**Background**

A city's buildings department looks after schools, clinics and offices with glass fronts. They are washed from lifts and ropes, which is slow and puts people at height. The department will buy by tender a remotely flown window cleaning spray drone, fed through a hose from a pump on the ground. Its own technicians will keep it running.

The maker is a small machining and sheet-metal shop that also makes plastic parts. It cannot lay up fibre, and it has no money for injection moulds.

**Goals**

- 100 aircraft a year, at a factory cost of about EUR 8,000 each.
- Payload of 3 kg, covering the spray equipment and all hanging lines, at a take-off mass of 8 kg.
- Two hours of washing without landing.
- After any one source of power fails in flight, 15 minutes of flight at full load.
- Water at 8 L/min and 100 bar at the aircraft's inlet.
- A jet that can be aimed 25° up, 50° down and 40° to either side while it washes.
- The jet stops by itself when power is lost.

**Constraints**

- In flight, everything but the hanging lines, the rotors' sweep included, stays within 1.2 m square and 500 mm high.
- For transport it packs by hand, without tools, into a case 900 x 900 x 300 mm inside. The landing gear may travel apart.
- Outdoor use in its own spray, to IP55, in air up to 35 °C.
- The hose coupling screws into a G1/4 internal thread on the aircraft.
- It survives a drop of 100 mm at full mass on landing.
- A damaged motor, or the spray equipment as a whole, can be exchanged with ordinary hand tools.

## Design

**What the water and the weight ask**

Eight kilograms need 78 N in hover, or 20 N from each of four rotors. Control in gusts needs about twice that, so each rotor is sized for 40 N.

At 8 L/min I allow 30 bar of loss between inlet and tip. The remaining 70 bar drive the water at √(2 × 7 MPa / 1000 kg/m³) = 118 m/s, and the recoil is 0.133 kg/s × 118 = 16 N. The head is designed for 20 N and the wet parts for 100 bar.

**Power from the ground, a battery for the gap**

Loaded hover takes about 1.1 kW, so two hours need 2.2 kWh. At the chosen pack's 380 Wh in 1.25 kg, that is over 7 kg of cells, so batteries alone lose.

Power comes up a thin cable at 400 V, where 1.1 kW is under 3 A; at 48 V it would be 23 A and heavy copper. A 2 kW converter in the hull feeds the 48 V bus. Full thrust draws about 68 A, more than the converter's 40 A, and the 12-cell pack covers the difference. Either source alone holds a hover.

**Four rotors on an H**

Eight rotors would survive a dead motor, but four more sets of motor, controller and blades weigh about 1 kg, a third of the payload. The model has four, so a dead motor drops it on whoever is below: the manual must have the ground fenced off and kept empty, as far out as the aircraft flies high.

An X frame needs four arms 460 mm long from the centre and four openings in a hull that must stay dry. An H needs one cross spar and two openings. Two booms run fore and aft, with motors at ±325 mm both ways. The 416 mm propellers stay about 90 mm clear of the hull. Larger ones would save power but need more torque, and at full thrust the motors have little to spare.

Each rotor needs an estimated 0.41 N·m in hover and 0.86 N·m at 40 N. The motor gives 0.65 continuously and 0.9 at peak, without gearing.

**The spar carries the twist**

The H's price is torsion. In a full yaw command one boom has only its front rotor at full thrust and the other only its rear one, which twists the spar with 40 N × 0.325 m = 13 N·m on average. The spar lies 22 mm ahead of the rotors' centre, so the side with the rear rotor sees 14 N·m. It is a 22 x 1 mm tube in 6061. Lift bends it with 80 N × 0.28 m = 22 N·m at the side frames, or 68 MPa on 331 mm³.

The motor leads enter by two slots in its rear wall, and a bonded sleeve more than doubles the wall there. Arm tubes are 20 x 1 mm: 40 N × 0.245 m on 270 mm³ gives 36 MPa. Notches in the tube ends wedge on tapered keys, which set the booms level and lean each motor 2° to help the yaw.

**Skins without fibre or moulds**

Carbon shells would be lighter, but the maker cannot lay them up. So aluminium tubes carry the load between plastic joints, and plastic gives the shape. Wings, pods and fairings are sintered PA12, which needs no tool for 400 pods a year and allows sockets, keys and ribs in one piece. The belly and cover are large, plain and drafted, so at EUR 8,000 an aircraft they are vacuum-formed from PC-ABS on cheap forms, not sintered. The middle shell is one sintered half used twice.

**A hot converter in a wet hull**

The converter loses about 45 W in hover and 80 W at full load. Vents into the hull would let spray in. Instead a duct makes a well in the belly that opens only to the outside, and the heat sink is its lid, fins down. A waterproof fan blows through the fins. At an estimated 0.8 K/W the rise is 36 K in hover and 64 K at full load. The hull's two level joints have 4 mm foam squeezed by 1 mm, and two one-way valves drain the floor.

**Where the hose pulls**

Taken straight to the head, 30 N of hose would pull 0.33 m ahead of the rotors' centre, a steady 10 N·m. The hose therefore starts under the belly, 23 mm behind that centre, at a stainless valve body. The hose curves back to about 0.2 m behind the centre before it hangs free, so up to 6 N·m the other way remain for the rotors to trim. The solenoid valve is normally shut, so the jet stops when power does. A slack 6 mm hose leads on to the head.

**A jet line through both axes**

The nozzle points through the crossing of the pan and tilt axes, so recoil puts almost no torque on the servos. They move only the head's weight, seal friction, leads and, at the pan, the slack hose, with 1.5 N·m each. A double-row bearing takes the pan moment of 20 N × 63 mm = 1.3 N·m.

A hose to the nozzle would stiffen under pressure and fight the tilt. Water instead runs through drilled aluminium parts and a hollow stainless pin, which is both tilt pivot and swivel.

Yaw sets a limit. The jet acts 0.3 m ahead of the centre of mass: 0.8 N·m at 10° of pan, but 3.4 N·m at 45°. Rotor drag and the motors' lean give about 0.03 N·m per newton of thrust, some 2 N·m in light hover. The flight controller therefore opens the valve only within 10° of straight ahead.

**Landing and packing**

A 100 mm drop may put an estimated 45 N·m into a skid. A 14 x 1 mm tube has 124 mm³, so 6061 yields at 34 N·m and 7075 at 62. Skids and legs are 7075. Landing on one end sends the 45 N·m through the sintered tee's neck: 67 MPa on 670 mm³, above PA12's 48 or so. The tee must be thicker or aluminium. Each leg leaves its bracket after one knurled screw is undone by hand. The blades swing back on their hubs.

**Wires and hoses**

Power and signal leads run inside the spar and arm tubes to a sealed plug in each pod. A slit rubber bung closes each arm's bore around them. The tether plugs in under the tail and is tied to the hose below. All leads between spray set and hull pass one keyed connector in the belly. Pack and converter each have their own enable loop through the stop button, so one parted lead switches off one source only.

**Building it and opening it again**

Deck, duct and converter go into the belly first, then the spar with its side frames, then the board and controller. Wings, arms and pods are bonded on, with the leads pulled through. Valve and head are pressure-tested on the bench, joined on one plate and hung by six screws. Tray, shells, battery and cover follow, and propellers go on last. A motor is to come out upwards with its seat and controller after four screws and two plugs. The second is on the lamp's thin lead to the controller, which would otherwise have to be cut; a loop of slack lets the controller come out first.

**Against the brief**

- **Payload at 8 kg: missed by about 0.1 kg on the present estimate.** The budget is 6 kg with the spray set, which is about 1 kg of it. The pieces add up to just under 6 kg, but leads and paint add an estimated 0.15 kg. That leaves 1.9 kg for lines, and a full 3 kg payload means about 8.1 kg. A pack of 530 Wh would add another 0.5 kg, so the aircraft has one of 380 Wh. The last 0.1 kg has still to be found, first in thinner sintered skins, and the whole has to be weighed.
- **Two hours:** the supply allows it; to be tested.
- **One source lost:** not shown yet. 80 % of 380 Wh at 1.1 kW is 16.6 minutes, but 14.9 from a pack aged by a tenth, which must be replaced sooner. The converter alone exceeds hover power but gives 40 A, so thrust must then be capped. The time is so near the 15 that it has to be flown, and so have that cap and the 68 A that gusts can ask of this small pack alone.
- **Water, 8 L/min at 100 bar:** sized for it; to be pressure-tested.
- **Aim:** downward is met, with 60°. Upward is missed: the aircraft leans into the recoil by atan(14.5 N / 85 N) = 10°, which leaves 20° of the head's 30°. Without lines it leans 12°, so the upper stop must move to 38°. Sideways is missed too: the head turns 45° but washes only within 10°, and beyond that the aircraft must turn. At 40° the jet yaws it with 3.1 N·m against some 2, so the motors must lean further, at some cost in lift; the angle has to be worked out together with the thrust and motor torque that must stay free for gusts.
- **Jet stops without power:** met by the normally shut valve; closing time to be tested.
- **Flight size:** met, 1.07 m square and 446 mm high.
- **Packed size:** met, about 0.8 m square and 0.26 m high.
- **IP55, 35 °C air and the 100 mm drop:** to be tested, the drop with stronger tees. The heat sink would reach about 71 °C in hover and 99 °C at full load; if the converter's data sheet allows less, fan and fins must grow.
- **G1/4 inlet:** met, in the valve body.
- **Exchange with hand tools:** met for the spray set. For a motor the lamp's lead has plug and slack, but the power and signal leads run straight from bung to plug and need slack too.
- **Cost:** not costed; parts and hours have still to be priced. Sintered and formed skins, stock tubes and bought drives serve it, as does using one shell half twice.

Two limits and one danger stay open. A filled 13 mm hose and the power cable together weigh roughly 0.19 kg/m, so the 1.9 kg left for lines means only about 10 m of height. The buyer has to be asked how high the fronts are; more needs a lighter hose. A failed motor brings the aircraft down, and a blown fuse would do the same, but without fuses a shorted lead could burn. So each motor outlet has a fuse of 30 A: full thrust takes 17 A, so only a short can blow it, and that motor is then lost anyway. Whether fenced ground is enough, or eight rotors are needed, is also a question for the buyer. The stop button can be reached only once the rotors stand; in flight the radio's kill switch stops them.

**What the model still lacks**

The model that follows lacks the greater lean, the higher tilt, the stronger tees, the slack in the power and signal leads and the last 0.1 kg of saving. All hold up its release.

design.py (build123d, millimetres) builds the pieces and their assembly, and ends with product, the parts list, where each made piece names the folder of its shop programs. Its other words: bodies: what moves as one, the first standing still; joins: how the copies of a body hold; joints: a tree, each at 0 in the pose drawn; after: joints that move first; holds_by: the pair that keeps a setting, or hand, or load; stops: copies that meet at the end of a range; cables: drawn only; order: each copy with the way it comes from, and how far; show: about six seconds of the product at work; carries: the load of its use; yearly: how many are made in a year; spec: the ratings, loads, sizes and flows of such a product; drives: what moves each axis; tools: tool points with their payload; balances: it walks, flies, swims or balances. Part 1 of 5:

FILE: design.py
"""Hose-fed, tethered window cleaning quadcopter with an H frame and a pan and tilt spray head. x forward, y left, z up."""
import math
from functools import cache

from build123d import *


# ================================================================ sizes
# ---- layout
MOTOR_X, MOTOR_Y, BOOM_Z = 325, 325, 360
TOE = 3  # each arm runs outward from the knee of its boom
CANT = 2  # each motor leans outward about its arm, so that its thrust helps its drag to hold the heading
KNEE_Y = MOTOR_Y - MOTOR_X * math.tan(math.radians(TOE))
ARM_L = MOTOR_X / math.cos(math.radians(TOE))
HULL_X, SPAR_Z = 22, 365  # middle of hull, spar and legs
CORNERS = [(1, -1), (-1, -1), (-1, 1), (1, 1)]  # front right, rear right, rear left, front left
BLADE_ANGLES = [-73, -23, 6, -30]
SIDES = [-1, 1]
M2_CLEAR, M3_CLEAR, INSERT_D, INSERT_L, CLINCH_D = 2.2, 3.4, 4, 4, 4.2
COARSE = {2: 0.4, 3: 0.5, 4: 0.7, 5: 0.8}
G18, G14 = (9.73, 0.907), (13.16, 1.337)  # G1/8 and G1/4 to ISO 228: major diameter, pitch
BOND, LEAD_IN, PRESS, POCKET_R = 0.1, 0.4, 0.01, 3.2  # play of a bonded seat (across in metal, a side in sintered pieces); chamfer at a seat's mouth; grip on a bearing; corners of milled pockets
PLUG_THREAD, LINER_T = 5.3, 0.8  # water ways are shut by plugs in thread sealant; grommets and 1 mm flat seals as they sit
FLOAT = 0.3  # end play that keeps the servos and the tilt bearing free of preload
NOTCH_W, KEY_TIP, KEY_L = 3.2, 2.4, 6  # tubes are clocked by a notch that wedges on a tapered key

# ---- hull, x from its middle
HULL_END, HULL_CORNER, HULL_HALF, END_HALF = 193, 148, 70, 34
BELLY_Z, CHINE_Z, SEAM_Z, SHOULDER_Z, TOP_Z = 327, 356, 369, 398, 446
HULL_DRAFT, SIDE_LEAN, CORNER_LEAN, TAIL_LEAN, NOSE_LEAN, CHIN, NOSE_CHIN_X = 3, 29, 21, 26, 14, 19, 176
HULL_R, SKIN = 5, 1.6
GASKET_T, GASKET_W, SQUEEZE = 4, 3, 1  # closed-cell EPDM foam
SHELL_Z, COVER_Z = SEAM_Z + GASKET_T - SQUEEZE, SHOULDER_Z + GASKET_T - SQUEEZE
SHELL_WALL, LIP_H = 1.4, 6
COVER_LEAN, COVER_EAVE_Z, COVER_BEVEL = 7, 437, 50
REAR_BREAK, REAR_SLOPE, FRONT_BREAK, FRONT_SLOPE = -124, 25, 108, 24
GROOVE_ZS, GROOVE_W, GROOVE_DEEP = (412, 422, 432), 4, 0.65
COVER_SCREW_X, COVER_SCREW_Z = 105, 405.5
PANEL_Z, PANEL_HOLE = 384, 12.2  # stop button and pilot's camera in the end walls
ANTENNA_AT, SOCKET_X = (-131, -25), -159
DRAINS, DRAIN_D = [(-138, 8), (162, 0)], 6

# ---- inside the hull
SHEET_T, FRAME_H = 1.5, 55
FLOOR_Z = BELLY_Z + SKIN
DECK_Z = FLOOR_Z + SHEET_T
TRAY_Z = DECK_Z + FRAME_H
LEDGE_Z = TRAY_Z + SHEET_T
DECK_XS, DECK_HALF, LIMITER_D = (-124, 146), 49, 6
POST_Y, POST_XS, POST_W, FRAME_T, FRAME_WEB = 45, (18, 112), 7, 6, 2.5
POSTS = [(sx * x, sy * POST_Y) for x in POST_XS for sx, sy in CORNERS]
SPAR_D, SPAR_HALF, SPAR_NOTCH = 22, 290, 14
SPAR_SLEEVE, SPAR_SLOT, SPAR_SLOT_Y, SIGNAL_HOLE = (25.4, 1.6), (22, 11), 20, 7.5  # 1 inch tube; the leads' ways in
SPAR_SEAL, SPAR_SEAL_T = (30.5, 21.5), 8  # outside and bore as cut; its 4.5 mm web sits at 3
DOWEL_D, DOWEL_L, DOWEL_Z = 2, 6, SPAR_Z + SPAR_D / 2 - 2
TRAY_LIMITER = (LIMITER_D, 8, 1)  # barrel, flange and its thickness
EARTH_AT, EARTH_STUD_L, TERMINAL_T, TERMINAL_L, EARTH_NUT_H, CASE_EARTH_X = (-130, 33), 12, 0.8, 10.5, 4, -44  # the converter's earth screw is measured from its middle
# The converter loses 45 W in hover and 80 W at 2 kW. The fan drives 3 L/s of outside air through 0.042 m2 of fins: 0.8 K/W, a rise of 36 and 64 K.
COOLER_X, CONVERTER, CONVERTER_PAD = -76.5, (111, 36, 10), 0.2
DUCT, DUCT_R, DUCT_WALL, DUCT_Z, GUARD_T, GUARD_SLOT, GUARD_BAR = (82, 55), 4, 1.5, 324, 2, 4.5, 1.2
FAN, FAN_SCREWS, FAN_LEAD_AT = (50, 50, 10), [(sx * 20, sy * 20) for sx, sy in CORNERS], (15, 333.5)
SINK_POST, SINK_BASE, SINK_XS, SINK_HALF, SINK_GASKET_T = 18, 2.5, (-46, 43), 39, 3
FIN_T, FIN_PITCH, FIN_H, FIN_L, FINS = 0.5, 2, 10, 77, 25
SINK_SCREWS = [(sx * 50, sy * 12) for sx, sy in CORNERS]
SINK_Z = FLOOR_Z + SINK_POST
CONVERTER_Z = SINK_Z + SINK_BASE + CONVERTER_PAD
BOARD_XS, BOARD_HALF, BOARD_T, BOARD_X, BOARD_SPACER = (-48, 40), 40, 1.6, -83, 14
BOARD_SCREWS = [(sx * 35, sy * 35) for sx, sy in CORNERS]
BOARD_Z = SINK_Z + SINK_BASE + BOARD_SPACER
BOARD_TOP = BOARD_Z + BOARD_T
# sockets on the board, from the middle of its screws: XT90 lie at its rear edge, XT30 at its front edge, latching JST XA stand at its sides
BATTERY_PLUG, CONVERTER_PLUG = (-34.5, 14.5), (-34.5, -14.5)
MOTOR_PLUGS = {(sx, sy): (30, sy * (22.5 if sx > 0 else 7.5)) for sx, sy in CORNERS}
FUSE, FUSE_X = (10, 3, 3), 18  # one behind each motor socket
CONVERTER_HEADER, PILOT_PLUG, SPRAY_PLUG, BATTERY_HEADER, FAN_PLUG = (-21, -34), (16, -34), (-23, 34), (4, 34), (22, 34)
XT90, XT90_MOUTH, XT90_NOSE, XT90_PITCH, XT90_PIN = (14, 20.8, 10.3), 24.6, 12.5, 10.9, 3.8  # the plug's body; the socket's mouth from its pins
XT30, XT30_MOUTH, XT30_NOSE, XT30_PITCH, XT30_PIN = (14, 10.2, 5.2), 8, 6, 5, 1.9
HEADERS = {"Converter header": 6, "Controller header": 10, "Spray header": 5, "Fan header": 2, "Battery header": 4}  # poles; no two are alike
XA_PITCH, XA_W, XA_H = 2.5, 6.4, 11.6
PILOT, PILOT_X, DAMPER_D, DAMPER_WAIST, DAMPER_H = (55, 38, 15), 50, 8, 5, 12  # 37 g on 4 x 0.3 N/mm: 29 Hz, against rotors at 82 Hz and over
DAMPERS = [(PILOT_X + sx * 22, sy * 14) for sx, sy in CORNERS]
RADIO, RADIO_X, RADIO_POST = (24, 48, 10), 133, 6
RADIO_SCREWS = [(RADIO_X, s * 19) for s in SIDES]
PAYLOAD_SOCKET_X, PAYLOAD_THREAD, PAYLOAD_PLUG = 93, 16, (15, 19)
BATTERY, BATTERY_X, STRAP_X, STRAP_W, STRAP_T = (260, 74, 32), -20, 65, 20, 1  # it lies aft, against the head's weight
BUMPER = (7, 6)
BATTERY_STOPS = [(BATTERY_X + sx * (BATTERY[0] + BUMPER[0] + 0.4) / 2, sy * 25) for sx, sy in CORNERS]
BATTERY_SOCKET, SOCKET_Z, CONNECTOR_L = (8, 18, 8), 404, 24
RECEIVER, RECEIVER_X = (34, 34, 12), 145
RECEIVER_SCREWS = [(RECEIVER_X, s * 12) for s in SIDES]
PATCH, PATCH_X = (35, 35, 7), 80  # the satellite antenna, under the roof and over the battery

# rows of a boom: place along it, half width, half height, half of the side flat, half of the top flat
BLOCK_ROWS = [(0, 21, 24, 15, 12), (16, 20.2, 24, 15, 11.6), (32, 19.3, 23.8, 14.5, 11.2), (44, 18.7, 22, 10.5, 10.4), (56, 18.1, 18.8, 5, 9.5), (68, 17.5, 16.9, 2.6, 8.8), (80, 17, 16.2, 2.2, 8.5)]
ARM_ROWS = [BLOCK_ROWS[-1], (236, 13.8, 13, 2.2, 7)]
# rows of a wing: y, x of its middle, half chord, half height, half of the edge flat, half of the top flat
WING_ROWS = [(58, 23, 26, 19, 14, 22.5), (94, 23, 26, 19, 14, 22.5), (124, 22, 26, 15.5, 6, 15), (160, 20, 27, 15, 4, 15), (210, 15, 30, 15, 4, 18), (255, 9, 33, 15, 4, 22), (300, 3, 37, 15, 4, 26)]
FACET_R, PRINT_WALL, BLOCK_WALL, FAIRING_WALL = 3.5, 1.5, 1.8, 1.1
ARM_D, ARM_START, ARM_TUBE_L, TUBE_WALL = 20, 38, 256, 1
PEG_D, PEG_L, PEG_Z = 2, 3, 13.2  # clocks each fairing on its wing
ARM_END = ARM_START + ARM_TUBE_L - ARM_L
OVAL_L, OVAL_H, OVAL_T = 78, 23, 2
BLOCK_FACE = KNEE_Y + BLOCK_ROWS[0][1]
POD_D, POD_TOP, POD_BOTTOM, POD_RS = 62, 16, -21, (5, 7)  # heights from the boom's axis
POD_SEAM_Z, SEAM_W, SEAM_DEEP = -15.5, 0.8, 0.4  # the bottom cap is one with the pod
BUNG_X, BUNG_L, BUNG_LIP = -50, 8, 0.9  # it shuts the arm's bore round the leads, and the bore squeezes its two lips flat
BUNG_WAYS = [(-3, -1, 3), (3, -1, 3), (0, 3, 1.6)]  # y, z and diameter of plus, minus and signal
NECK_D, NECK_BLEND, COLLAR_D, COLLAR_W, LUG_HALF, LUG_Z = 25.5, 8, 29, 11, 6, -14.5
COLLAR_X = ARM_ROWS[-1][0] - ARM_L  # from the motor's axis
LENS, LENS_X, LENS_Z, LAMP_D = (11, 12), 27.5, -2, 10
SEAT_D, SEAT_T, SEAT_SCREW_Z, SEAT_LIMITER = 52, 4, 5.5, (4.5, 6.5, 1)  # the limiter's barrel, flange and its thickness
SEAT_OPENING, SEAT_GASKET_T = SEAT_D + 0.4, 3
SEAT_LEDGE_Z = POD_TOP - SEAT_T - SEAT_GASKET_T + SQUEEZE  # the gasket lies on it, under the seat's rim
SEAT_SCREWS = [(sx * 11.5, sy * 17) for sx, sy in CORNERS]
MOTOR_SCREWS = [(12.5, 0), (0, 12.5), (-12.5, 0), (0, -12.5)]  # four M3 on a 25 circle
ESC, ESC_X, ESC_SCREWS, PAD_T, PHASE_X = (31, 22, 12), -3.5, [(-9, 8), (6, -8)], 0.5, 19
PHASE_SLOT, PHASE_D, PHASE_YS = (13, 5.5), 2.7, (-3.3, 0, 3.3)
ESC_PLUG, ESC_NOSE = (10, 11, 7), 5
LAMP_PLUG, LAMP_NOSE = (4, 6, 4), 3
ESC_Z = POD_TOP - SEAT_T - PAD_T - ESC[2]

# ---- rotors, heights from the motor's foot
MOTOR_D, BASE_D, BELL_Z, BELL_SEAM, BELL_EDGE, MOTOR_H = 73, 44, 4.5, 16.5, 19, 23
STATOR_D, STATOR_Z, STATOR_H, SLOTS, MAGNETS, SHAFT_D, MOTOR_BEARING_ZS = 62, 6.5, 10, 24, 28, 6, (2, 12)
PROP_R, BLADE_PIVOT, BLADE_T, EYE_D, PIVOT_D, CUFF_W = 208, 16, 3, 15, 6, 10.5  # 16.4 x 8 inch, folding: 20 N at 4,900 rpm, 40 N at 7,000
HUB_L, HUB_W, HUB_T, HUB_GAP, CLAMP_T, HUB_SCREW_Y, PILOT_D = 46, 24, 2.5, 4, 3, 6, 4
FRICTION_WASHER = (6.2, 12, 0.3)  # under each eye; a wave washer presses from above
FOLD, FOLD_PEG_D, FOLD_PEG_R = 75, 2.5, 10.5  # pegs on the hub stop a blade short of the bell
BLADE_Z = HUB_T + FRICTION_WASHER[2]
# rows of a blade: radius, chord, pitch angle, thickness, height of the underside at the pitch axis
BLADE_ROWS = [(25, 8.5, 0, 2.4, 0.3), (30, 16, 4, 2.8, 0.3), (36, 23, 10, 3.2, 0.5), (44, 31, 18, 3.4, 0.5), (54, 39, 21, 3.3, 0.5), (66, 42, 21, 3.2, 0.7), (82, 41, 19, 3.1, 1.2), (102, 37, 16.5, 2.9, 2),
              (124, 32, 14, 2.6, 2.9), (146, 27, 12.5, 2.3, 3.8), (166, 23, 11.5, 2, 4.6), (183, 19, 10.5, 1.7, 5.2), (195, 15, 10, 1.4, 5.7), (203, 11, 9.5, 1.1, 6.3), (PROP_R, 6, 9.5, 0.8, 6.8)]
TRAILING_EDGE, PITCH_AXIS = 0.3, 0.42

SKID_Y, SKID_Z, SKID_SPAN, SKID_D, LEG_D, SPLAY = 200, 14, 380, 14, 16, 20.5
SLEEVE_D, SLEEVE_L, SLEEVE_END, FLUTES, FLUTE_R, FLUTE_DEEP = 28, 54, 5, 6, 5, 0.3
TEE_L, TEE_D, TEE_SOCKET_D, TEE_H, TEE_FLOOR, TEE_BLEND = 39, 17.5, 20, 33, 10.5, 2
SPIGOT_D, SPIGOT_L, SLEEVE_GRIP = 13.6, 20, 0.6
HIP_Z = SPAR_Z - WING_ROWS[0][3]
HIP_Y = SKID_Y - (HIP_Z - SKID_Z) * math.tan(math.radians(SPLAY))
LEG_REACH = (HIP_Z - SKID_Z) / math.cos(math.radians(SPLAY))
LEG_L = 333
LEG_TOP = LEG_REACH - TEE_FLOOR - LEG_L  # below the hip, along the leg
BRACKET_W, BRACKET_L, FLANGE_W, FLANGE_T, FLANGE_YS, LOCK_AT = 24, 39, 39, 4, (-10, 19), 31
HIP_SCREWS = [(sx * 15.7, 7 + sy * 6.5) for sx, sy in CORNERS]
LEG_BLOCK_YS, LEG_BLOCK_BASE = (-5, 19), 6
KNOB_D, KNOB_H = 18, 9
BRACKET_BACK, WAVE_GAP, DOG_D = 15, 0.7, 3.5  # the inner wall is thick for the lock screw's thread

# ---- spray set under the belly
VALVE_Y, VALVE_Z, VALVE_L, BARREL_D = -17, 285, 76, 17
VALVE_COLLAR, VALVE_D, VALVE_FLAT, VALVE_FLATS = (46, 63), 27, 10.5, 24  # flats for the cartridge and for a spanner
CAVITY_Z, CARTRIDGE_NOSE, SEAT_Z, ORIFICE, STROKE, COIL_D = 2.8, 7.5, 4.3, 3, 1.2, 22
CARTRIDGE_FLANGE, CARTRIDGE_SEAL, NOSE_GAP = (16.6, 1.8), (13, 1), 0.1  # the flange seats on the flat round an O-ring; the nose stays clear of the floor
VALVE_X = sum(VALVE_COLLAR) / 2
INLET_WASHER, OUTLET_WASHER = (13.5, 17, 1.5), (10, 14, 1)  # DIN 7603 A
CLAMP_W, CLAMP_XS, CLAMP_SCREW_Y = 6, (3, VALVE_COLLAR[1]), 10
PLATE_Z, PLATE_T, PLATE_XS, PLATE_HALF = 299, 2, (-14, 142), 35
HANGER_X, RAIL_BLOCK_XS, HANGER_T, HANGER_SCREW_Y, BLOCK_SCREW_Y = -7, (86, 136), 8, 31, 24.5
RAIL_SCREW_Y, BLOCK_GAP, BLOCK_FLOOR = 9.5, 12, 4  # the rail blocks' jaws point inward, to a gap for the leads
HANGER_H = BELLY_Z - PLATE_Z - PLATE_T
PAYLOAD_SCREWS = [(x, s * HANGER_SCREW_Y) for x in (HANGER_X, *RAIL_BLOCK_XS) for s in SIDES]
HANGER_SCREWS, RAIL_SCREWS = [[(x, s * y) for x in xs for s in SIDES] for xs, y in (([HANGER_X], BLOCK_SCREW_Y), (RAIL_BLOCK_XS, RAIL_SCREW_Y))]  # they make the spray set one unit
RAIL_Y, RAIL_Z, RAIL_D, RAIL_START, RAIL_L = 17, 319, 8, 80, 278
LIDAR_AT, LIDAR_D = (163, 17), 39
LIDAR_SCREWS = [(LIDAR_AT[0] + 9, LIDAR_AT[1] + s * 10) for s in SIDES]
VIDEO, VIDEO_AT = (28, 44, 20), (27, 6)
VIDEO_SCREWS = [(VIDEO_AT[0], VIDEO_AT[1] + y) for y in (-4, 16)]
VIDEO_ANTENNA_AT, SMA_HOLE = (76, 8), 6.5

# ---- head: x from the pan axis; in the fork and the cradle z from the tilt axis
PAN_X, TILT_Z, HORN_Z = 330, 249, 313
PAN_RANGE, SPRAY_PAN, TILT_RANGE, OVERTRAVEL = 45, 10, (-30, 60), 4  # the hard stops stand a little beyond the ranges
SERVO, SERVO_NOSE, HORN_D, HORN_H = (34, 20, 20), 10, 18, 3
HORN_SCREWS = [(sx * 7 / 2 ** 0.5, sy * 7 / 2 ** 0.5) for sx, sy in CORNERS]  # four M2 on a 14 circle, on the tilt horn and under the pan hub
SPLINE, SPLINE_PLAY, SERVO_RECESS = (25, 5.4, 5.9), 0.1, 2  # 25T servo spline: teeth, root, tip
SERVO_PLUG, SERVO_PLUG_NOSE, SERVO_PLUG_Y, SERVO_PLUG_Z = (10, 5, 9), 3, 2.8, 322
TILT_PLUG_L, TILT_PLUG_R, BOOT_D, BOOT_L, PLUG_PLAY = 5, 1.4, 4, 4.5, 0.3  # the tilt servo's plugs are angled: their leads leave sideways, through the lid
SERVO_SCREWS = [(x, s * 6.5) for x in (-21, -12) for s in SIDES]
PAN_BEARING, TILT_BEARING = (12, 21, 7), (8, 12, 3.5)  # double-row 3801 and MR128
CLIP_GROOVE, STOP_PEG, STOP_PEG_R = (11.4, 0.7), (3, 2.5), 11
BASE_XS, BASE_HALF, BASE_Z, EAR_XS, EAR_HALF, EAR_TOP = (-30, 15), 12.5, 313, (-17, 7), 23, 327
BOSS_ZS, BOSS_DS = (307.5, 309.5), (26, 30)
BASE_TOP = HORN_Z + HORN_H + SERVO[2]
BEARING_TOP = HORN_Z + HORN_H - FLOAT
BEARING_Z = BEARING_TOP - PAN_BEARING[2]
CAP_T, CAP_LIP, CAP_SCREWS = 2, 1, [(x, s * y) for x, y in ((-27, 8.5), (12.5, 6.5)) for s in SIDES]
WAY_D, SEAL_D, SEAL_DEEP = 3.3, 6, 0.75  # water ways and the seats of their 4 x 1 O-rings
HUB_ZS, HUB_DS, INLET_Z, INLET_FLAT = (290, 298), (28, 26, 23), 302.5, 11
NECK_W, NECK_NOSE, NECK_XS, NECK_HALF_T, NECK_FOOT = 16, 8, (-51, -40.5), 4.25, 240.5
WAY_KNEE, WAY_ELBOW = (-24.5, 294), (-43.5, 275)  # the 45 degree way in the neck
DRUM_D, DRUM_SCREWS = 25, [(sy * 4.75, sz * 5) for sy, sz in CORNERS]
FORK_XS, FORK_YS, FORK_HALF, FORK_D, FORK_HEEL, SWIVEL_Y = (-34.5, -26.5), (-34, -21), 8.5, 26, -38, -25.6
FORK_WAY_X = sum(FORK_XS) / 2
CHEEK_Y, CHEEK_T, CHEEK_SCREW_Z = 17, 3, 5.3
CRADLE_XS, CRADLE_YS, CRADLE_HALF, BEAM_END, BEAM_HALF, LID_T = (-13.5, 27), (-20, CHEEK_Y - HORN_H), 22.5, 44, 7, 2
CRADLE_WAY_Y, CRADLE_WAY_X = -10.2, 31
LID_SCREWS, TILT_STOP_AT = [(-9, -18), (22.5, -18), (22.5, 18)], (-8, 19)
SENSOR_SCREWS = [(x, 8) for x in (34, 40)]
NOZZLE_L, NOZZLE_D, NOZZLE_NECK, NOZZLE_COLLAR, NOZZLE_HEAD, BLEED_L = 39, 15, 8, 4, 28, 18
LOCK_THREAD, BLEED_THREAD, SWIVEL_THREAD, CRADLE_THREAD = (5, 0.8), (4, 0.7), (6, 0.75), (8, 0.75)
COLLAR_FLATS, BLEED_SLOT, BLEED_SEAT = 10, (1, 1.2), (4.6, 1.3)  # for spanner and driver; seat of the 3 x 1 O-ring


# ================================================================ helpers
def sin(a):
    return math.sin(math.radians(a))


def cos(a):
    return math.cos(math.radians(a))


def tan(a):
    return math.tan(math.radians(a))


ON = (Align.CENTER, Align.CENTER, Align.MIN)
UP, DOWN, AHEAD, BACK, LEFT, RIGHT = (0, 0, 1), (0, 0, -1), (1, 0, 0), (-1, 0, 0), (0, 1, 0), (0, -1, 0)


def facing(at, way):
    """A place whose z points that way."""
    return Plane(at, z_dir=way).location


def rod(at, way, d, length):
    return Solid.make_cylinder(d / 2, length, Plane(at, z_dir=way))


def brick(xs, ys, zs):
    return Solid.make_box(xs[1] - xs[0], ys[1] - ys[0], zs[1] - zs[0], Plane((xs[0], ys[0], zs[0])))


def layer(z0, z1):
    return brick((-400, 400), (-400, 400), (z0, z1))


def turned(profile, at=(0, 0, 0), way=UP):
    """A body of revolution from (radius, height) points."""
    return facing(at, way) * Solid.revolve(Face(Wire.make_polygon([(r, 0, h) for r, h in profile])), 360, Axis.Z)


def ring(inside, outside, z0, z1):
    return turned([(inside / 2, z0), (outside / 2, z0), (outside / 2, z1), (inside / 2, z1)])


def hexagon(across, z0, z1):
    return Solid.extrude(Face(Wire.make_polygon([(across / 2 / cos(30) * cos(a), across / 2 / cos(30) * sin(a), z0) for a in range(0, 360, 60)])), (0, 0, z1 - z0))


def hole(at, along, d, depth, **more):
    """A drilled hole, depth at its full diameter. more: flat (bottom), through, countersink, ream."""
    return dict(at=tuple(at), along=tuple(along), d=d, depth=depth, **more)


def tapped(at, along, size, thread, depth=None, pitch=None, d=None, **more):
    pitch = pitch or COARSE[size]
    return hole(at, along, d or round((size - pitch) * 20) / 20, depth or thread + 3 * pitch, tap=size, tap_depth=thread, pitch=pitch, **more)


def tapped_through(at, along, size, depth):
    return tapped(at, along, size, depth, depth, through=True)


def bores(holes):
    """What the holes take away: threads at their major diameter, blind drills with their point."""
    found = []
    for h in holes:
        r, depth = h["d"] / 2, h["depth"]
        wall = [(h["tap"] / 2, 0), (h["tap"] / 2, h["tap_depth"])] if "tap" in h else [(r, 0)]
        if "countersink" in h:
            wall[:1] = [(h["countersink"] / 2, 0), (wall[0][0], h["countersink"] / 2 - wall[0][0])]
        if h.get("tap_depth", 0) < depth:
            wall += [(r, h["tap_depth"]), (r, depth)] if "tap" in h else [(r, depth)]
        point = 0 if h.get("flat") or h.get("through") else r / tan(59)
        found.append(turned([(0, 0), *wall, (0, depth + point)], h["at"], h["along"]))
    return found


def lead_in(at, way, d):
    """The chamfer at the mouth of a bore that runs that way."""
    return turned([(0, 0), (d / 2 + LEAD_IN, 0), (d / 2 - LEAD_IN, 2 * LEAD_IN), (0, 2 * LEAD_IN)], at, way)


def tube_key(d):
    """The key in the socket of a tube: the shoulder is at x = 0, the tube comes from +x, and its notch lies at +z."""
    plan = [(0, -NOTCH_W / 2), (KEY_L, -KEY_TIP / 2), (KEY_L, KEY_TIP / 2), (0, NOTCH_W / 2)]
    return Solid.extrude(Face(Wire.make_polygon([(x, y, d / 2 - TUBE_WALL - 0.3) for x, y in plan])), (0, 0, TUBE_WALL + 1))


def notches(ends, reach):
    """What takes those keys at the ends of a tube along x."""
    with BuildSketch() as plan:
        with Locations(*[(x, 0) for x in ends]):
            SlotOverall(2 * KEY_L + NOTCH_W, NOTCH_W)
    return [Solid.extrude(face, (0, 0, reach)) for face in plan.faces()]


def spline_outline(play):
    teeth, root, tip = SPLINE
    return [((d + play) / 2 * cos((k + f) * 360 / teeth), (d + play) / 2 * sin((k + f) * 360 / teeth)) for k in range(teeth) for f, d in ((0, root), (0.5, tip))]


def splined(play, z0, z1):
    return Solid.extrude(Face(Wire.make_polygon([(x, y, z0) for x, y in spline_outline(play)])), (0, 0, z1 - z0))


def cut(*shapes):
    for shape in shapes:
        add(shape, mode=Mode.SUBTRACT)


# ================================================================ the skin
def faceted(facets, inset=0.0):
    """A convex body behind facets (point, outward normal), drawn in by inset, with every edge rounded."""
    core = brick((-300, 300), (-150, 150), (SEAM_Z - 150, SEAM_Z + 150))
    for point, normal in facets:
        normal = Vector(normal).normalized()
        core = core.split(Plane(Vector(point) - normal * HULL_R, z_dir=normal), Keep.BOTTOM)
    return core.clean().offset_3d([], HULL_R - inset, kind=Kind.ARC)


CORNER_ANGLE = math.degrees(math.atan2(HULL_END - HULL_CORNER, HULL_HALF - END_HALF))


def flanks(z, inset, side, corner, tail, nose):
    """The hull's eight flanks through its outline at z, each with its lean; a positive one faces up."""
    planes = [((0, s * HULL_HALF), s * 90, side) for s in SIDES] + [((-HULL_END, 0), 180, tail), ((HULL_END, 0), 0, nose)]
    planes += [((sx * HULL_CORNER, sy * HULL_HALF), sy * (90 - sx * (90 - CORNER_ANGLE)), corner) for sx, sy in CORNERS]
    return [((x - inset * cos(a), y - inset * sin(a), z), (cos(a), sin(a), tan(lean))) for (x, y), a, lean in planes]


@cache
def belly_body(inset=0.0):
    band = flanks(SEAM_Z, 0, *[-HULL_DRAFT] * 4)
    bilge = flanks(CHINE_Z, (SEAM_Z - CHINE_Z) * tan(HULL_DRAFT), -SIDE_LEAN, -CORNER_LEAN, -TAIL_LEAN, -NOSE_LEAN)
    chins = [((-HULL_CORNER, 0, BELLY_Z), (-sin(CHIN), 0, -cos(CHIN))), ((NOSE_CHIN_X, 0, BELLY_Z), (sin(CHIN), 0, -cos(CHIN)))]
    return faceted([*band, *bilge, *chins, ((0, 0, BELLY_Z), DOWN), ((0, 0, SEAM_Z + 30), UP)], inset)


@cache
def shell_body(inset=0.0):
    return faceted([*flanks(SEAM_Z, 0, *[HULL_DRAFT] * 4), ((0, 0, BELLY_Z), DOWN), ((0, 0, TOP_Z), UP)], inset)


COVER_INSET = (SHOULDER_Z - SEAM_Z) * tan(HULL_DRAFT) + 0.6


def cover_half_width(z):
    return HULL_HALF - COVER_INSET - (z - COVER_Z) * tan(COVER_LEAN)


@cache
def cover_body(inset=0.0):
    bevels = [((0, s * cover_half_width(COVER_EAVE_Z), COVER_EAVE_Z), (0, s * cos(COVER_BEVEL), sin(COVER_BEVEL))) for s in SIDES]
    slopes = [((REAR_BREAK, 0, TOP_Z), (-sin(REAR_SLOPE), 0, cos(REAR_SLOPE))), ((FRONT_BREAK, 0, TOP_Z), (sin(FRONT_SLOPE), 0, cos(FRONT_SLOPE)))]
    return faceted([*flanks(COVER_Z, COVER_INSET, *[COVER_LEAN] * 4), *bevels, *slopes, ((0, 0, TOP_Z), UP), ((0, 0, COVER_Z - 30), DOWN)], inset)


def hull_outline(inset):
    """The hull's plan at the seam, drawn in by inset."""
    x, y = HULL_CORNER - inset * tan(45 - CORNER_ANGLE / 2), END_HALF - inset * tan(CORNER_ANGLE / 2)
    half = [(x, inset - HULL_HALF), (HULL_END - inset, -y), (HULL_END - inset, y), (x, HULL_HALF - inset)]
    face = Face(Wire.make_polygon(half + [(-a, -b) for a, b in half]))
    return face.fillet_2d(max(HULL_R - inset, 1), face.vertices())


def hull_slab(inset, z0, z1):
    return Solid.extrude(Pos(0, 0, z0) * hull_outline(inset), (0, 0, z1 - z0))


def octagon(plane, w, h, side, top, wall=0.0):
    """A boom's or wing's section: flat above and below, three facets a side, round corners."""
    w, h, side, top = w - wall, h - wall, side - 0.3 * wall, top - 0.5 * wall
    quarter = [(w, side), (top, h)]
    face = Face(Wire.make_polygon([*quarter, *[(-x, y) for x, y in quarter[::-1]], *[(-x, -y) for x, y in quarter], *[(x, -y) for x, y in quarter[::-1]]]))
    edges = sorted(face.fillet_2d(FACET_R - wall, face.vertices()).edges(), key=lambda e: (math.degrees(math.atan2(e.center().Y, e.center().X)) + 0.5) % 360)
    ordered = []
    for edge in edges:
        a, m, b = edge @ 0, edge @ 0.5, edge @ 1
        a, b = (a, b) if a.cross(b).Z > 0 else (b, a)
        ordered.append(Edge.make_line(a, b) if edge.geom_type == GeomType.LINE else Edge.make_three_point_arc(a, m, b))
    return plane * Wire(ordered)


def even(rows, count):
    """Rows at even steps, on curves that pass through the given ones and never overshoot them."""
    rates = [[(v - u) / (b[0] - a[0]) for u, v in zip(a, b)] for a, b in zip(rows, rows[1:])]
    slopes = [rates[0], *([2 * p * q / (p + q) if p * q > 0 else 0 for p, q in zip(a, b)] for a, b in zip(rates, rates[1:])), rates[-1]]
    found = []
    for i in range(count):
        s = rows[0][0] + (rows[-1][0] - rows[0][0]) * i / (count - 1)
        k = min(sum(row[0] <= s for row in rows), len(rows) - 1) - 1
        h = rows[k + 1][0] - rows[k][0]
        t = (s - rows[k][0]) / h
        found.append([(1 + 2 * t) * (1 - t) ** 2 * a + t * (1 - t) ** 2 * h * p + t * t * (3 - 2 * t) * b + t * t * (t - 1) * h * q for a, b, p, q in zip(rows[k], rows[k + 1], slopes[k], slopes[k + 1])])
    return found


def boom_plane(s):
    """Square to the left boom at s from its knee."""
    turn = TOE * s / BLOCK_ROWS[-1][0]
    return Plane((s * cos(TOE), KNEE_Y + abs(s) * sin(TOE), BOOM_Z), x_dir=(-sin(turn), cos(turn), 0), z_dir=(cos(turn), sin(turn), 0))


def block_body(wall=0.0):
    rows = even([(-s, *rest) for s, *rest in BLOCK_ROWS[:0:-1]] + BLOCK_ROWS, 15)
    return Solid.make_loft([octagon(boom_plane(s * (1 - wall / BLOCK_ROWS[-1][0])), *rest, wall) for s, *rest in rows])


def wing_body(wall=0.0):
    return Solid.make_loft([octagon(Plane((x, y - 2 * wall, SPAR_Z), x_dir=BACK, z_dir=LEFT), *rest, wall) for y, x, *rest in even(WING_ROWS, 17)])


def arm_body(wall=0.0):
    return Solid.make_loft([octagon(Plane.YZ.offset(s - ARM_L), *rest, wall) for s, *rest in ARM_ROWS], ruled=True)


def pod_body(wall=0.0):
    can = rod((0, 0, POD_BOTTOM + wall), UP, POD_D - 2 * wall, POD_TOP - POD_BOTTOM - 2 * wall)
    for end, radius in zip((-1, 0), POD_RS):
        can = can.fillet(radius - wall, [can.edges().filter_by(GeomType.CIRCLE).sort_by(Axis.Z)[end]])
    return can


def blade_section(r, chord, pitch, thick, z, hand):
    """A flat-bottomed aerofoil; the leading edge is at +y for hand 1 (anticlockwise)."""
    def at(u, up):
        along = (PITCH_AXIS - u) * chord
        return Vector(r - BLADE_PIVOT, hand * along * cos(pitch), z + along * sin(pitch) + up)
    # from the trailing edge over the crown and round the nose: share of the chord, share of the thickness
    shape = ((0.78, 0.52), (0.55, 0.85), (0.3, 1), (0.12, 0.84), (0.03, 0.54), (0, 0.27), (0.03, 0.07), (0.12, 0))
    crown = [at(1, TRAILING_EDGE), *[at(u, thick * f) for u, f in shape]]
    return Wire([Edge.make_spline(crown, parameters=[0, 0.22, 0.45, 0.7, 0.88, 0.975, 1.02, 1.06, 1.15]), Edge.make_line(crown[-1], at(1, 0)), Edge.make_line(at(1, 0), crown[0])])


# ================================================================ hull
CHIN_OUT = Vector(-sin(CHIN), 0, -cos(CHIN))
SOCKET_AT = Vector(SOCKET_X, 0, BELLY_Z + (-HULL_CORNER - SOCKET_X) * tan(CHIN))
FLOOR_SCREWS = POSTS + [(x - HULL_X, y) for x, y in PAYLOAD_SCREWS]
BELLY_HOLES = [*[hole((x, y, BELLY_Z), UP, LIMITER_D + 0.2, SKIN, through=True) for x, y in FLOOR_SCREWS], *[hole((x, y, BELLY_Z), UP, DRAIN_D, SKIN, through=True) for x, y in DRAINS],
               hole((PAYLOAD_SOCKET_X, 0, BELLY_Z), UP, PAYLOAD_THREAD + 0.5, SKIN, through=True), hole((*ANTENNA_AT, BELLY_Z), UP, SMA_HOLE, SKIN, through=True),
               hole(SOCKET_AT, -CHIN_OUT, PANEL_HOLE, SKIN, through=True)]


def duct_outline(more):
    """Length, width and corner radius of the duct's outside, larger by more a side."""
    return DUCT[0] + 2 * more, DUCT[1] + 2 * more, DUCT_R + more


SINK_WINDOW = duct_outline(1)


def make_belly():
    with BuildPart() as belly:
        add(belly_body() & layer(BELLY_Z - 1, SEAM_Z))
        cut(belly_body(SKIN))
        with BuildSketch(Plane.XY.offset(BELLY_Z - 1)) as window:
            with Locations((COOLER_X, 0)):
                RectangleRounded(*SINK_WINDOW)
        extrude(window.sketch, SKIN + 2, mode=Mode.SUBTRACT)
        cut(brick((-SPAR_NOTCH, SPAR_NOTCH), (-80, 80), (SPAR_Z - SPAR_NOTCH, SEAM_Z + 1)), bores(BELLY_HOLES))
    return belly.part


def cover_screw(sx, sy):
    """Where a cover screw's head bears, and the way out."""
    return Vector(sx * COVER_SCREW_X, sy * cover_half_width(COVER_SCREW_Z), COVER_SCREW_Z), Vector(0, sy * cos(COVER_LEAN), sin(COVER_LEAN))


COVER_HOLES = [hole(at, -out, M3_CLEAR, SKIN, through=True) for at, out in (cover_screw(*c) for c in CORNERS)]
TAB_GAP = 0.1


def make_cover():
    with BuildPart() as cover:
        add(cover_body() & layer(COVER_Z, TOP_Z + 1))
        cut(cover_body(SKIN))
        for z in GROOVE_ZS:
            floor = cover_half_width(z) - GROOVE_DEEP
            cut([brick((-HULL_END, HULL_END), ys, (z - GROOVE_W / 2, z + GROOVE_W / 2)) for ys in ((floor, HULL_HALF), (-HULL_HALF, -floor))])
        cut(bores(COVER_HOLES))
    return cover.part


PANEL_OUT = Vector(cos(HULL_DRAFT), 0, sin(HULL_DRAFT))
PANEL_AT = Vector(HULL_END - (PANEL_Z - SEAM_Z) * tan(HULL_DRAFT), 0, PANEL_Z)
LEDGE_T, LEDGE_Y, RIB_T, RIB_PITCH = 1.5, 40, 1.5, 10


def make_body_shell():
    """The front half; the rear half is the same piece turned round."""
    # two halves, sealed to each other over the wings
    lip = COVER_INSET + SKIN + 1
    with BuildPart() as shell:
        add(shell_body() & layer(SHELL_Z, SHOULDER_Z))
        cut(shell_body(SHELL_WALL) & layer(SHELL_Z + SHELL_WALL, SHOULDER_Z - SHELL_WALL), hull_slab(4, SHELL_Z, SHELL_Z + SHELL_WALL))
        add(hull_slab(lip, SHOULDER_Z - SHELL_WALL, SHOULDER_Z + LIP_H))
        cut(hull_slab(lip + 1.2, SHOULDER_Z - SHELL_WALL, SHOULDER_Z + LIP_H))
        # a ledge on each side lies on the tray, under the flanges of the screws' limiters; ribs beside them carry the gasket's squeeze to the wall
        wall, rib_foot = HULL_HALF - 2, LEDGE_Z + LEDGE_T
        with BuildSketch(Plane.XY.offset(LEDGE_Z)) as ledges:
            with Locations(*[(0, s * (LEDGE_Y + wall) / 2) for s in SIDES]):
                Rectangle(POST_XS[1] + RIB_PITCH, wall - LEDGE_Y, align=(Align.MIN, Align.CENTER))
            with Locations(*[(sum(POST_XS) / 2, s * 55) for s in SIDES]):
                SlotOverall(70, 13, mode=Mode.SUBTRACT)
            with Locations(*[p for p in POSTS if p[0] > 0]):
                Circle(TRAY_LIMITER[0] / 2 + 0.25, mode=Mode.SUBTRACT)
        extrude(ledges.sketch, LEDGE_T)
        with BuildSketch(*[Plane.YZ.offset(x + s * RIB_PITCH / 2) for x in POST_XS for s in SIDES]) as ribs:
            Polygon((LEDGE_Y, rib_foot), (wall, rib_foot), (wall, SHOULDER_Z - SHELL_WALL), (wall - 12, SHOULDER_Z - SHELL_WALL), (LEDGE_Y, rib_foot + 3), align=None)
            mirror(about=Plane.YZ)
        extrude(ribs.sketch, RIB_T / 2, both=True)
        for sy in SIDES:
            at, out = cover_screw(1, sy)
            face = at - out * (SKIN + TAB_GAP)
            add([rod(face, -out, 8.5, 6), brick((at.X - 4.25, at.X + 4.25), sorted(sy * (HULL_HALF - lip - v) for v in (0.1, 5)), (SHOULDER_Z - SHELL_WALL, COVER_SCREW_Z - 1))])
            cut(rod(face, -out, INSERT_D, 7))
        cut(rod(PANEL_AT + PANEL_OUT, -PANEL_OUT, PANEL_HOLE, 4), brick((-1, SPAR_NOTCH), (-80, 80), (SEAM_Z, SPAR_Z + SPAR_NOTCH)), brick((-HULL_END - 1, BOND / 2), (-80, 80), (SEAM_Z, TOP_Z)))
    return shell.part


def make_belly_gasket():
    with BuildPart() as gasket:
        with BuildSketch() as band:
            add(hull_outline(0.1))
            add(hull_outline(0.1 + GASKET_W), mode=Mode.SUBTRACT)
            split(bisect_by=Plane.YZ.offset(SPAR_NOTCH))
        extrude(band.sketch, GASKET_T)
    return gasket.part


def make_cover_gasket():
    with BuildPart() as gasket:
        with BuildSketch() as band:
            add(hull_outline(COVER_INSET - 0.6))
            add(hull_outline(COVER_INSET - 0.6 + GASKET_W), mode=Mode.SUBTRACT)
        extrude(band.sketch, GASKET_T)
    return gasket.part


def make_spar_seal():
    """It shuts the hull's notch round the spar."""
    with BuildPart() as seal:
        with BuildSketch() as plan:
            RectangleRounded(SPAR_SEAL[0], SPAR_SEAL[0], 1)
            Circle(SPAR_SEAL[1] / 2, mode=Mode.SUBTRACT)
        extrude(plan.sketch, SPAR_SEAL_T)
    return seal.part


BOARD_POSTS = [(BOARD_X + x, y) for x, y in BOARD_SCREWS]
CLINCHED = [(x - HULL_X, y) for x, y in PAYLOAD_SCREWS] + BOARD_POSTS + RADIO_SCREWS


def make_deck():
    with BuildPart() as deck:
        with BuildSketch() as plan:
            with Locations((sum(DECK_XS) / 2, 0)):
                RectangleRounded(DECK_XS[1] - DECK_XS[0], 2 * DECK_HALF, 4)
            with Locations((DECK_XS[0], EARTH_AT[1])):
                SlotCenterToCenter(2 * (DECK_XS[0] - EARTH_AT[0]), 14)
            for places, d in ((POSTS, M3_CLEAR), (CLINCHED, CLINCH_D), (DAMPERS + [EARTH_AT], 3), ([(PAYLOAD_SOCKET_X, 0)], PAYLOAD_THREAD + 8)):
                with Locations(*places):
                    Circle(d / 2, mode=Mode.SUBTRACT)
            with Locations((COOLER_X, 0)):
                RectangleRounded(*duct_outline(0.3), mode=Mode.SUBTRACT)
            with Locations((PILOT_X, 0)):
                RectangleRounded(30, 28, 5, mode=Mode.SUBTRACT)
            with Locations((0, 0)):
                RectangleRounded(30, 66, 5, mode=Mode.SUBTRACT)
        extrude(plan.sketch, SHEET_T)
    return deck.part


TRAY_XS = (BATTERY_STOPS[1][0] - 6, POST_XS[1] + 7)


def make_battery_tray():
    """Its tongue carries the satellite receiver, whose compass thus stands clear of the battery and far from its leads."""
    with BuildPart() as tray:
        with BuildSketch() as plan:
            with Locations((sum(TRAY_XS) / 2, 0)):
                RectangleRounded(TRAY_XS[1] - TRAY_XS[0], 2 * DECK_HALF + 2, 8)
            with Locations((TRAY_XS[1], 0)):
                RectangleRounded(2 * (RECEIVER_X - TRAY_XS[1]) + RECEIVER[0], RECEIVER[1] + 4, 5)
            for places, d in ((POSTS, M3_CLEAR), (BATTERY_STOPS + RECEIVER_SCREWS, CLINCH_D)):
                with Locations(*places):
                    Circle(d / 2, mode=Mode.SUBTRACT)
            with Locations((BATTERY_X, 0)):
                with Locations(*[(sx * STRAP_X, sy * (BATTERY[1] / 2 + 1)) for sx, sy in CORNERS]):
                    SlotOverall(STRAP_W + 4, 2.4, mode=Mode.SUBTRACT)
                with GridLocations(STRAP_X, 0, 4, 1):
                    RectangleRounded(42, 56, 14, mode=Mode.SUBTRACT)
        extrude(plan.sketch, SHEET_T)
    return tray.part


SPAR_SEAT = SPAR_D + BOND
FRAME_ZS = (DECK_Z - SPAR_Z, TRAY_Z - SPAR_Z)
FRAME_HOLES = [*[tapped((s * x, 0, z), way, 3, 8.5) for x in POST_XS for s in SIDES for z, way in zip(FRAME_ZS, (UP, DOWN))], hole((0, 0, FRAME_ZS[1]), DOWN, DOWEL_D + 0.05, FRAME_ZS[1] - SPAR_D / 2, through=True)]


def make_side_frame():
    """A truss between deck and tray, which carries battery and spray set to the spar."""
    x0, x1, z0, z1 = POST_XS[0] + POST_W / 2, POST_XS[1] - POST_W / 2, FRAME_ZS[0] + FRAME_WEB, FRAME_ZS[1] - FRAME_WEB
    node, web = (x0 + x1) / 2, FRAME_WEB * cos(45)
    bays = [((x0, z0), (node - web, z0), (x0, z1 - web)), ((x0 + web, z1), (node, z0 + web), (x1 - web, z1)), ((node + web, z0), (x1, z0), (x1, z1 - web))]
    with BuildPart() as frame:
        with BuildSketch(Plane.XZ) as windows:
            for bay in bays:
                Polygon(*bay, align=None)
            fillet(windows.vertices(), POCKET_R)
            mirror(about=Plane.YZ)
        with BuildSketch(Plane.XZ) as face:
            with Locations((0, sum(FRAME_ZS) / 2)):
                RectangleRounded(2 * POST_XS[1] + POST_W, FRAME_H, 1)
            Circle(SPAR_SEAT / 2, mode=Mode.SUBTRACT)
            with Locations((0, z0 + 9)):
                RectangleRounded(2 * POST_XS[0] - POST_W, 18, 4, mode=Mode.SUBTRACT)
        extrude(face.sketch, FRAME_T / 2, both=True)
        extrude(windows.sketch, FRAME_T, both=True, mode=Mode.SUBTRACT)
        cut(bores(FRAME_HOLES), [lead_in((0, s * FRAME_T / 2, 0), (0, -s, 0), SPAR_SEAT) for s in SIDES])
    return frame.part


# dowels set sleeve, side frames and leg blocks square on the spar
LEG_DOWEL_Y, SLEEVE_HALF = sum(LEG_BLOCK_YS) / 2, POST_Y - FRAME_T / 2 - 0.5
DOWEL_YS = [0] + [s * y for y in (POST_Y, HIP_Y + LEG_DOWEL_Y) for s in SIDES]


def spar_holes(d, wall, dowels):
    return [*[hole((y, d / 2, 0), RIGHT, DOWEL_D + 0.05, wall + 1, through=True) for y in dowels], hole((0, 0, d / 2), DOWN, SIGNAL_HOLE, wall + 1.5, through=True)]


SPAR_HOLES, SLEEVE_HOLES = spar_holes(SPAR_D, TUBE_WALL, DOWEL_YS), spar_holes(*SPAR_SLEEVE, [0])


def slotted_tube(d, wall, half):
    """Along x, y up, z forward: the motors' leads enter by two slots in the rear wall alone."""
    with BuildPart() as piece:
        with BuildSketch(Plane.YZ) as ring:
            Circle(d / 2)
            Circle(d / 2 - wall, mode=Mode.SUBTRACT)
        extrude(ring.sketch, half, both=True)
        with BuildSketch() as slots:
            with GridLocations(2 * SPAR_SLOT_Y, 0, 2, 1):
                SlotOverall(*SPAR_SLOT)
        extrude(slots.sketch, -d, mode=Mode.SUBTRACT)
    return piece.part


def make_spar():
    ends = notches((-SPAR_HALF, SPAR_HALF), -SPAR_D)
    with BuildPart() as spar:
        add(slotted_tube(SPAR_D, TUBE_WALL, SPAR_HALF))
        cut(ends, bores(SPAR_HOLES))
    return spar.part


def make_spar_sleeve():
    """It doubles the spar at its slots: the 13 N m of a full yaw command give 6 MPa of shear, about 60 at a slot's edge."""
    with BuildPart() as sleeve:
        add(slotted_tube(*SPAR_SLEEVE, SLEEVE_HALF))
        cut(bores(SLEEVE_HOLES))
    return sleeve.part


DUCT_TOP, FAN_Z = SINK_Z - SINK_GASKET_T + SQUEEZE, DUCT_Z + GUARD_T
DUCT_HOLES = [*[hole((x, y, DUCT_Z), UP, M3_CLEAR, GUARD_T, through=True, countersink=6.8) for x, y in FAN_SCREWS],
              hole((FAN_LEAD_AT[0], DUCT[1] / 2, FAN_LEAD_AT[1]), RIGHT, 2, DUCT_WALL, through=True)]  # the fan's lead is potted in it


def make_duct():
    """A well in the belly, open to the outside only: the fan draws through the middle of its floor, and the air leaves at both ends."""
    pitch = GUARD_SLOT + GUARD_BAR
    with BuildPart() as duct:
        for more, z, height in ((0, DUCT_Z, DUCT_TOP - DUCT_Z), (3, DECK_Z, DUCT_WALL), (GASKET_W - DUCT_WALL, DUCT_TOP - DUCT_WALL, DUCT_WALL)):
            with BuildSketch(Plane.XY.offset(z)) as plan:
                RectangleRounded(*duct_outline(more))
            extrude(plan.sketch, height)
        with BuildSketch(Plane.XY.offset(FAN_Z)) as well:
            RectangleRounded(*duct_outline(-DUCT_WALL))
        extrude(well.sketch, DUCT_TOP - FAN_Z, mode=Mode.SUBTRACT)
        with BuildSketch(Plane.XY.offset(DUCT_Z)) as guard:
            with GridLocations(pitch, 0, 8, 1):
                Rectangle(GUARD_SLOT, FAN[1])
            Circle(FAN[0] / 2 - 1.5, mode=Mode.INTERSECT)
            with Locations(*[(s * (FAN[0] / 2 + pitch + 1.5), 0) for s in SIDES]):
                with GridLocations(pitch, 0, 2, 1):
                    SlotOverall(FAN[1], GUARD_SLOT, rotation=90)
        extrude(guard.sketch, GUARD_T, mode=Mode.SUBTRACT)
        cut(bores(DUCT_HOLES))
    return duct.part


def make_sink_gasket():
    with BuildPart() as gasket:
        with BuildSketch() as band:
            RectangleRounded(*duct_outline(GASKET_W - DUCT_WALL))
            RectangleRounded(*duct_outline(-DUCT_WALL), mode=Mode.SUBTRACT)
        extrude(band.sketch, SINK_GASKET_T)
    return gasket.part


SINK_HOLES = [hole((x, y, SINK_BASE), DOWN, M3_CLEAR, SINK_BASE, through=True) for x, y in SINK_SCREWS + [(x - COOLER_X, y) for x, y in BOARD_POSTS]]


def sink_base():
    with BuildPart() as base:
        with BuildSketch() as plan:
            RectangleRounded(*CONVERTER[:2], 2)
            with Locations((sum(SINK_XS) / 2, 0)):
                RectangleRounded(SINK_XS[1] - SINK_XS[0], 2 * SINK_HALF, 4)
            fillet(plan.vertices().filter_by(lambda v: abs(abs(v.Y) - CONVERTER[1] / 2) < 0.1 and min(abs(v.X - x) for x in SINK_XS) < 0.1), 5.5)
        extrude(plan.sketch, SINK_BASE)
    return base.part

def make_heat_sink():
    """Fins up; it hangs the other way round, as the duct's lid, with the converter on its back."""
    with BuildPart() as sink:
        add(sink_base())
        with BuildSketch(Plane.XY.offset(SINK_BASE)) as fins:
            with GridLocations(0, FIN_PITCH, 1, FINS):
                Rectangle(FIN_L, FIN_T)
        extrude(fins.sketch, FIN_H)
        cut(bores(SINK_HOLES))
    return sink.part


def make_distribution_board():
    with BuildPart() as board:
        with BuildSketch() as plan:
            with Locations((sum(BOARD_XS) / 2, 0)):
                RectangleRounded(BOARD_XS[1] - BOARD_XS[0], 2 * BOARD_HALF, 3)
            with Locations(*BOARD_SCREWS):
                Circle(1.6, mode=Mode.SUBTRACT)
            for places, pitch, d in (((BATTERY_PLUG, CONVERTER_PLUG), XT90_PITCH, XT90_PIN), (MOTOR_PLUGS.values(), XT30_PITCH, XT30_PIN)):
                with Locations(*places):
                    with GridLocations(0, pitch, 1, 2):
                        Circle(d / 2, mode=Mode.SUBTRACT)
        extrude(plan.sketch, BOARD_T)
    return board.part


# ================================================================ wings, arms and pods
@cache
def wing_solid():
    """The left wing with the middle block of its boom, where it stands on the aircraft."""
    arms = [Plane(boom_plane(s * ARM_START).origin, x_dir=(s * cos(TOE), sin(TOE), 0), z_dir=UP).location for s in SIDES]
    arm_socket = BLOCK_ROWS[-1][0] - ARM_START
    sockets = [(HIP_Y + LEG_BLOCK_YS[1] + 1, 20), (SPAR_HALF - 32, 35)]
    keep = [solid for y, length in sockets for solid in (rod((HULL_X, y, SPAR_Z), LEFT, SPAR_D + 4, length), brick((HULL_X - 3, HULL_X + 3), (y, y + length), (BELLY_Z, SHOULDER_Z)))]
    keep += [arm * solid for arm in arms for solid in (rod((-2, 0, 0), AHEAD, ARM_D + 4.5, 50), brick((0, 50), (-1.5, 1.5), (-30, 30)), brick((4, 50), (-30, 30), (-1, 1)), brick((arm_socket - 6, 50), (-2.5, 2.5), (0, 30)))]
    room = wing_body(PRINT_WALL).fuse(block_body(BLOCK_WALL)).cut(*keep, brick((-OVAL_L / 2 - 3, OVAL_L / 2 + 3), (BLOCK_FACE - OVAL_T - 1.5, BLOCK_FACE + 5), (BOOM_Z - 13, BOOM_Z + 13)))
    with BuildPart() as wing:
        add([wing_body(), block_body()])
        cut(room)
        # keys in the sockets set the boom level on the spar, and each motor at its cant
        spar_key = Plane((HULL_X, SPAR_HALF, SPAR_Z), x_dir=RIGHT, z_dir=BACK).location * tube_key(SPAR_D)
        cut(rod((HULL_X, 0, SPAR_Z), LEFT, SPAR_D + 2 * BOND, SPAR_HALF).cut(spar_key), rod((HULL_X, 0, SPAR_Z), LEFT, SPAR_D - 3, SPAR_HALF + 4))
        cut([lead_in((HULL_X, y, SPAR_Z), LEFT, SPAR_D + 2 * BOND) for y, length in sockets])
        for s, arm in zip(SIDES, arms):
            cut(arm * rod((0, 0, 0), AHEAD, ARM_D + 2 * BOND, 50).cut(Rot(-s * CANT, 0, 0) * tube_key(ARM_D)), arm * rod((0, 0, 0), BACK, ARM_D - 3, 3))
            cut(arm * lead_in((arm_socket, 0, 0), BACK, ARM_D + 2 * BOND), arm * rod((arm_socket + 1, 0, PEG_Z), BACK, PEG_D + 3 * BOND, PEG_L + 1.5))
        # the root follows the hull, and opens below for the leg block
        with BuildSketch(Plane.YZ) as hull:
            chine = HULL_HALF + 0.3 - (SEAM_Z - CHINE_Z) * tan(HULL_DRAFT)
            Polygon((0, BELLY_Z), (chine - (CHINE_Z - BELLY_Z) * tan(SIDE_LEAN), BELLY_Z), (chine, CHINE_Z), (HULL_HALF + 0.3, SEAM_Z), (HULL_HALF + 0.3, SHOULDER_Z), (0, SHOULDER_Z), align=None)
        extrude(hull.sketch, 100, both=True, mode=Mode.SUBTRACT)
        cut(brick((HULL_X - FLANGE_W / 2 - 0.3, HULL_X + FLANGE_W / 2 + 0.3), (0, HIP_Y + LEG_BLOCK_YS[1] + 0.3), (BELLY_Z, HIP_Z + LEG_BLOCK_BASE + 0.5)))
        with BuildSketch(Plane.XZ.offset(OVAL_T - BLOCK_FACE)) as oval:
            with Locations((0, BOOM_Z)):
                SlotOverall(OVAL_L + 0.4, OVAL_H + 0.4)
        extrude(oval.sketch, -5, mode=Mode.SUBTRACT)
        with BuildSketch(Plane.XZ.offset(OVAL_T - BLOCK_FACE)) as hatch:
            with Locations((0, BOOM_Z)):
                SlotOverall(46, 13)
        extrude(hatch.sketch, 3, mode=Mode.SUBTRACT)
        cut(rod((0, KNEE_Y, BOOM_Z - BLOCK_ROWS[0][2] - 1), UP, 2, BLOCK_WALL + 2))  # drain
    return wing.part


def make_left_wing():
    with BuildPart() as wing:
        add(Pos(0, -KNEE_Y, -BOOM_Z) * wing_solid())
    return wing.part


def make_right_wing():
    with BuildPart() as wing:
        add(mirror(Pos(0, -KNEE_Y, -BOOM_Z) * wing_solid(), Plane.XZ, mode=Mode.PRIVATE))
    return wing.part


def make_side_lens():
    with BuildPart() as lens:
        with BuildSketch() as oval:
            SlotOverall(OVAL_L, OVAL_H)
        extrude(oval.sketch, OVAL_T)
    return lens.part


def tube(d, length):
    with BuildPart() as piece:
        with BuildSketch(Plane.YZ) as ring:
            Circle(d / 2)
            Circle(d / 2 - TUBE_WALL, mode=Mode.SUBTRACT)
        extrude(ring.sketch, length)
    return piece.part


def make_arm_tube():
    ends = notches((0, ARM_TUBE_L), ARM_D)
    with BuildPart() as arm:
        add(tube(ARM_D, ARM_TUBE_L))
        cut(ends)
    return arm.part


def make_arm_fairing():
    root, tip = (row[0] - ARM_L for row in ARM_ROWS)
    with BuildPart() as fairing:
        add(arm_body())
        cut((arm_body(FAIRING_WALL) & brick((root + 1.5, tip - 1.5), (-30, 30), (-30, 30))).cut(rod((root, 0, 0), AHEAD, ARM_D + 2.4, 9), rod((tip, 0, 0), BACK, ARM_D + 2.4, 6)))
        cut(rod((root, 0, 0), AHEAD, ARM_D + 2 * BOND, tip - root), lead_in((root, 0, 0), AHEAD, ARM_D + 2 * BOND))
        add(turned([(0, 0), (PEG_D / 2, 0), (PEG_D / 2, PEG_L - 0.4), (PEG_D / 2 - 0.4, PEG_L), (0, PEG_L)], (root, 0, PEG_Z), BACK))
    return fairing.part


PINCH_X, PINCH_NUT_Y = COLLAR_X + COLLAR_W / 2, 3
PINCH_NUT = Plane((PINCH_X, PINCH_NUT_Y, LUG_Z), x_dir=UP, z_dir=LEFT).location


def lens_prism(play=0.0):
    return Solid.extrude(Plane.YZ.offset(LENS_X) * Pos(0, LENS_Z) * Face(Wire(Edge.make_ellipse(LENS[0] + play, LENS[1] + play))), (10, 0, 0))
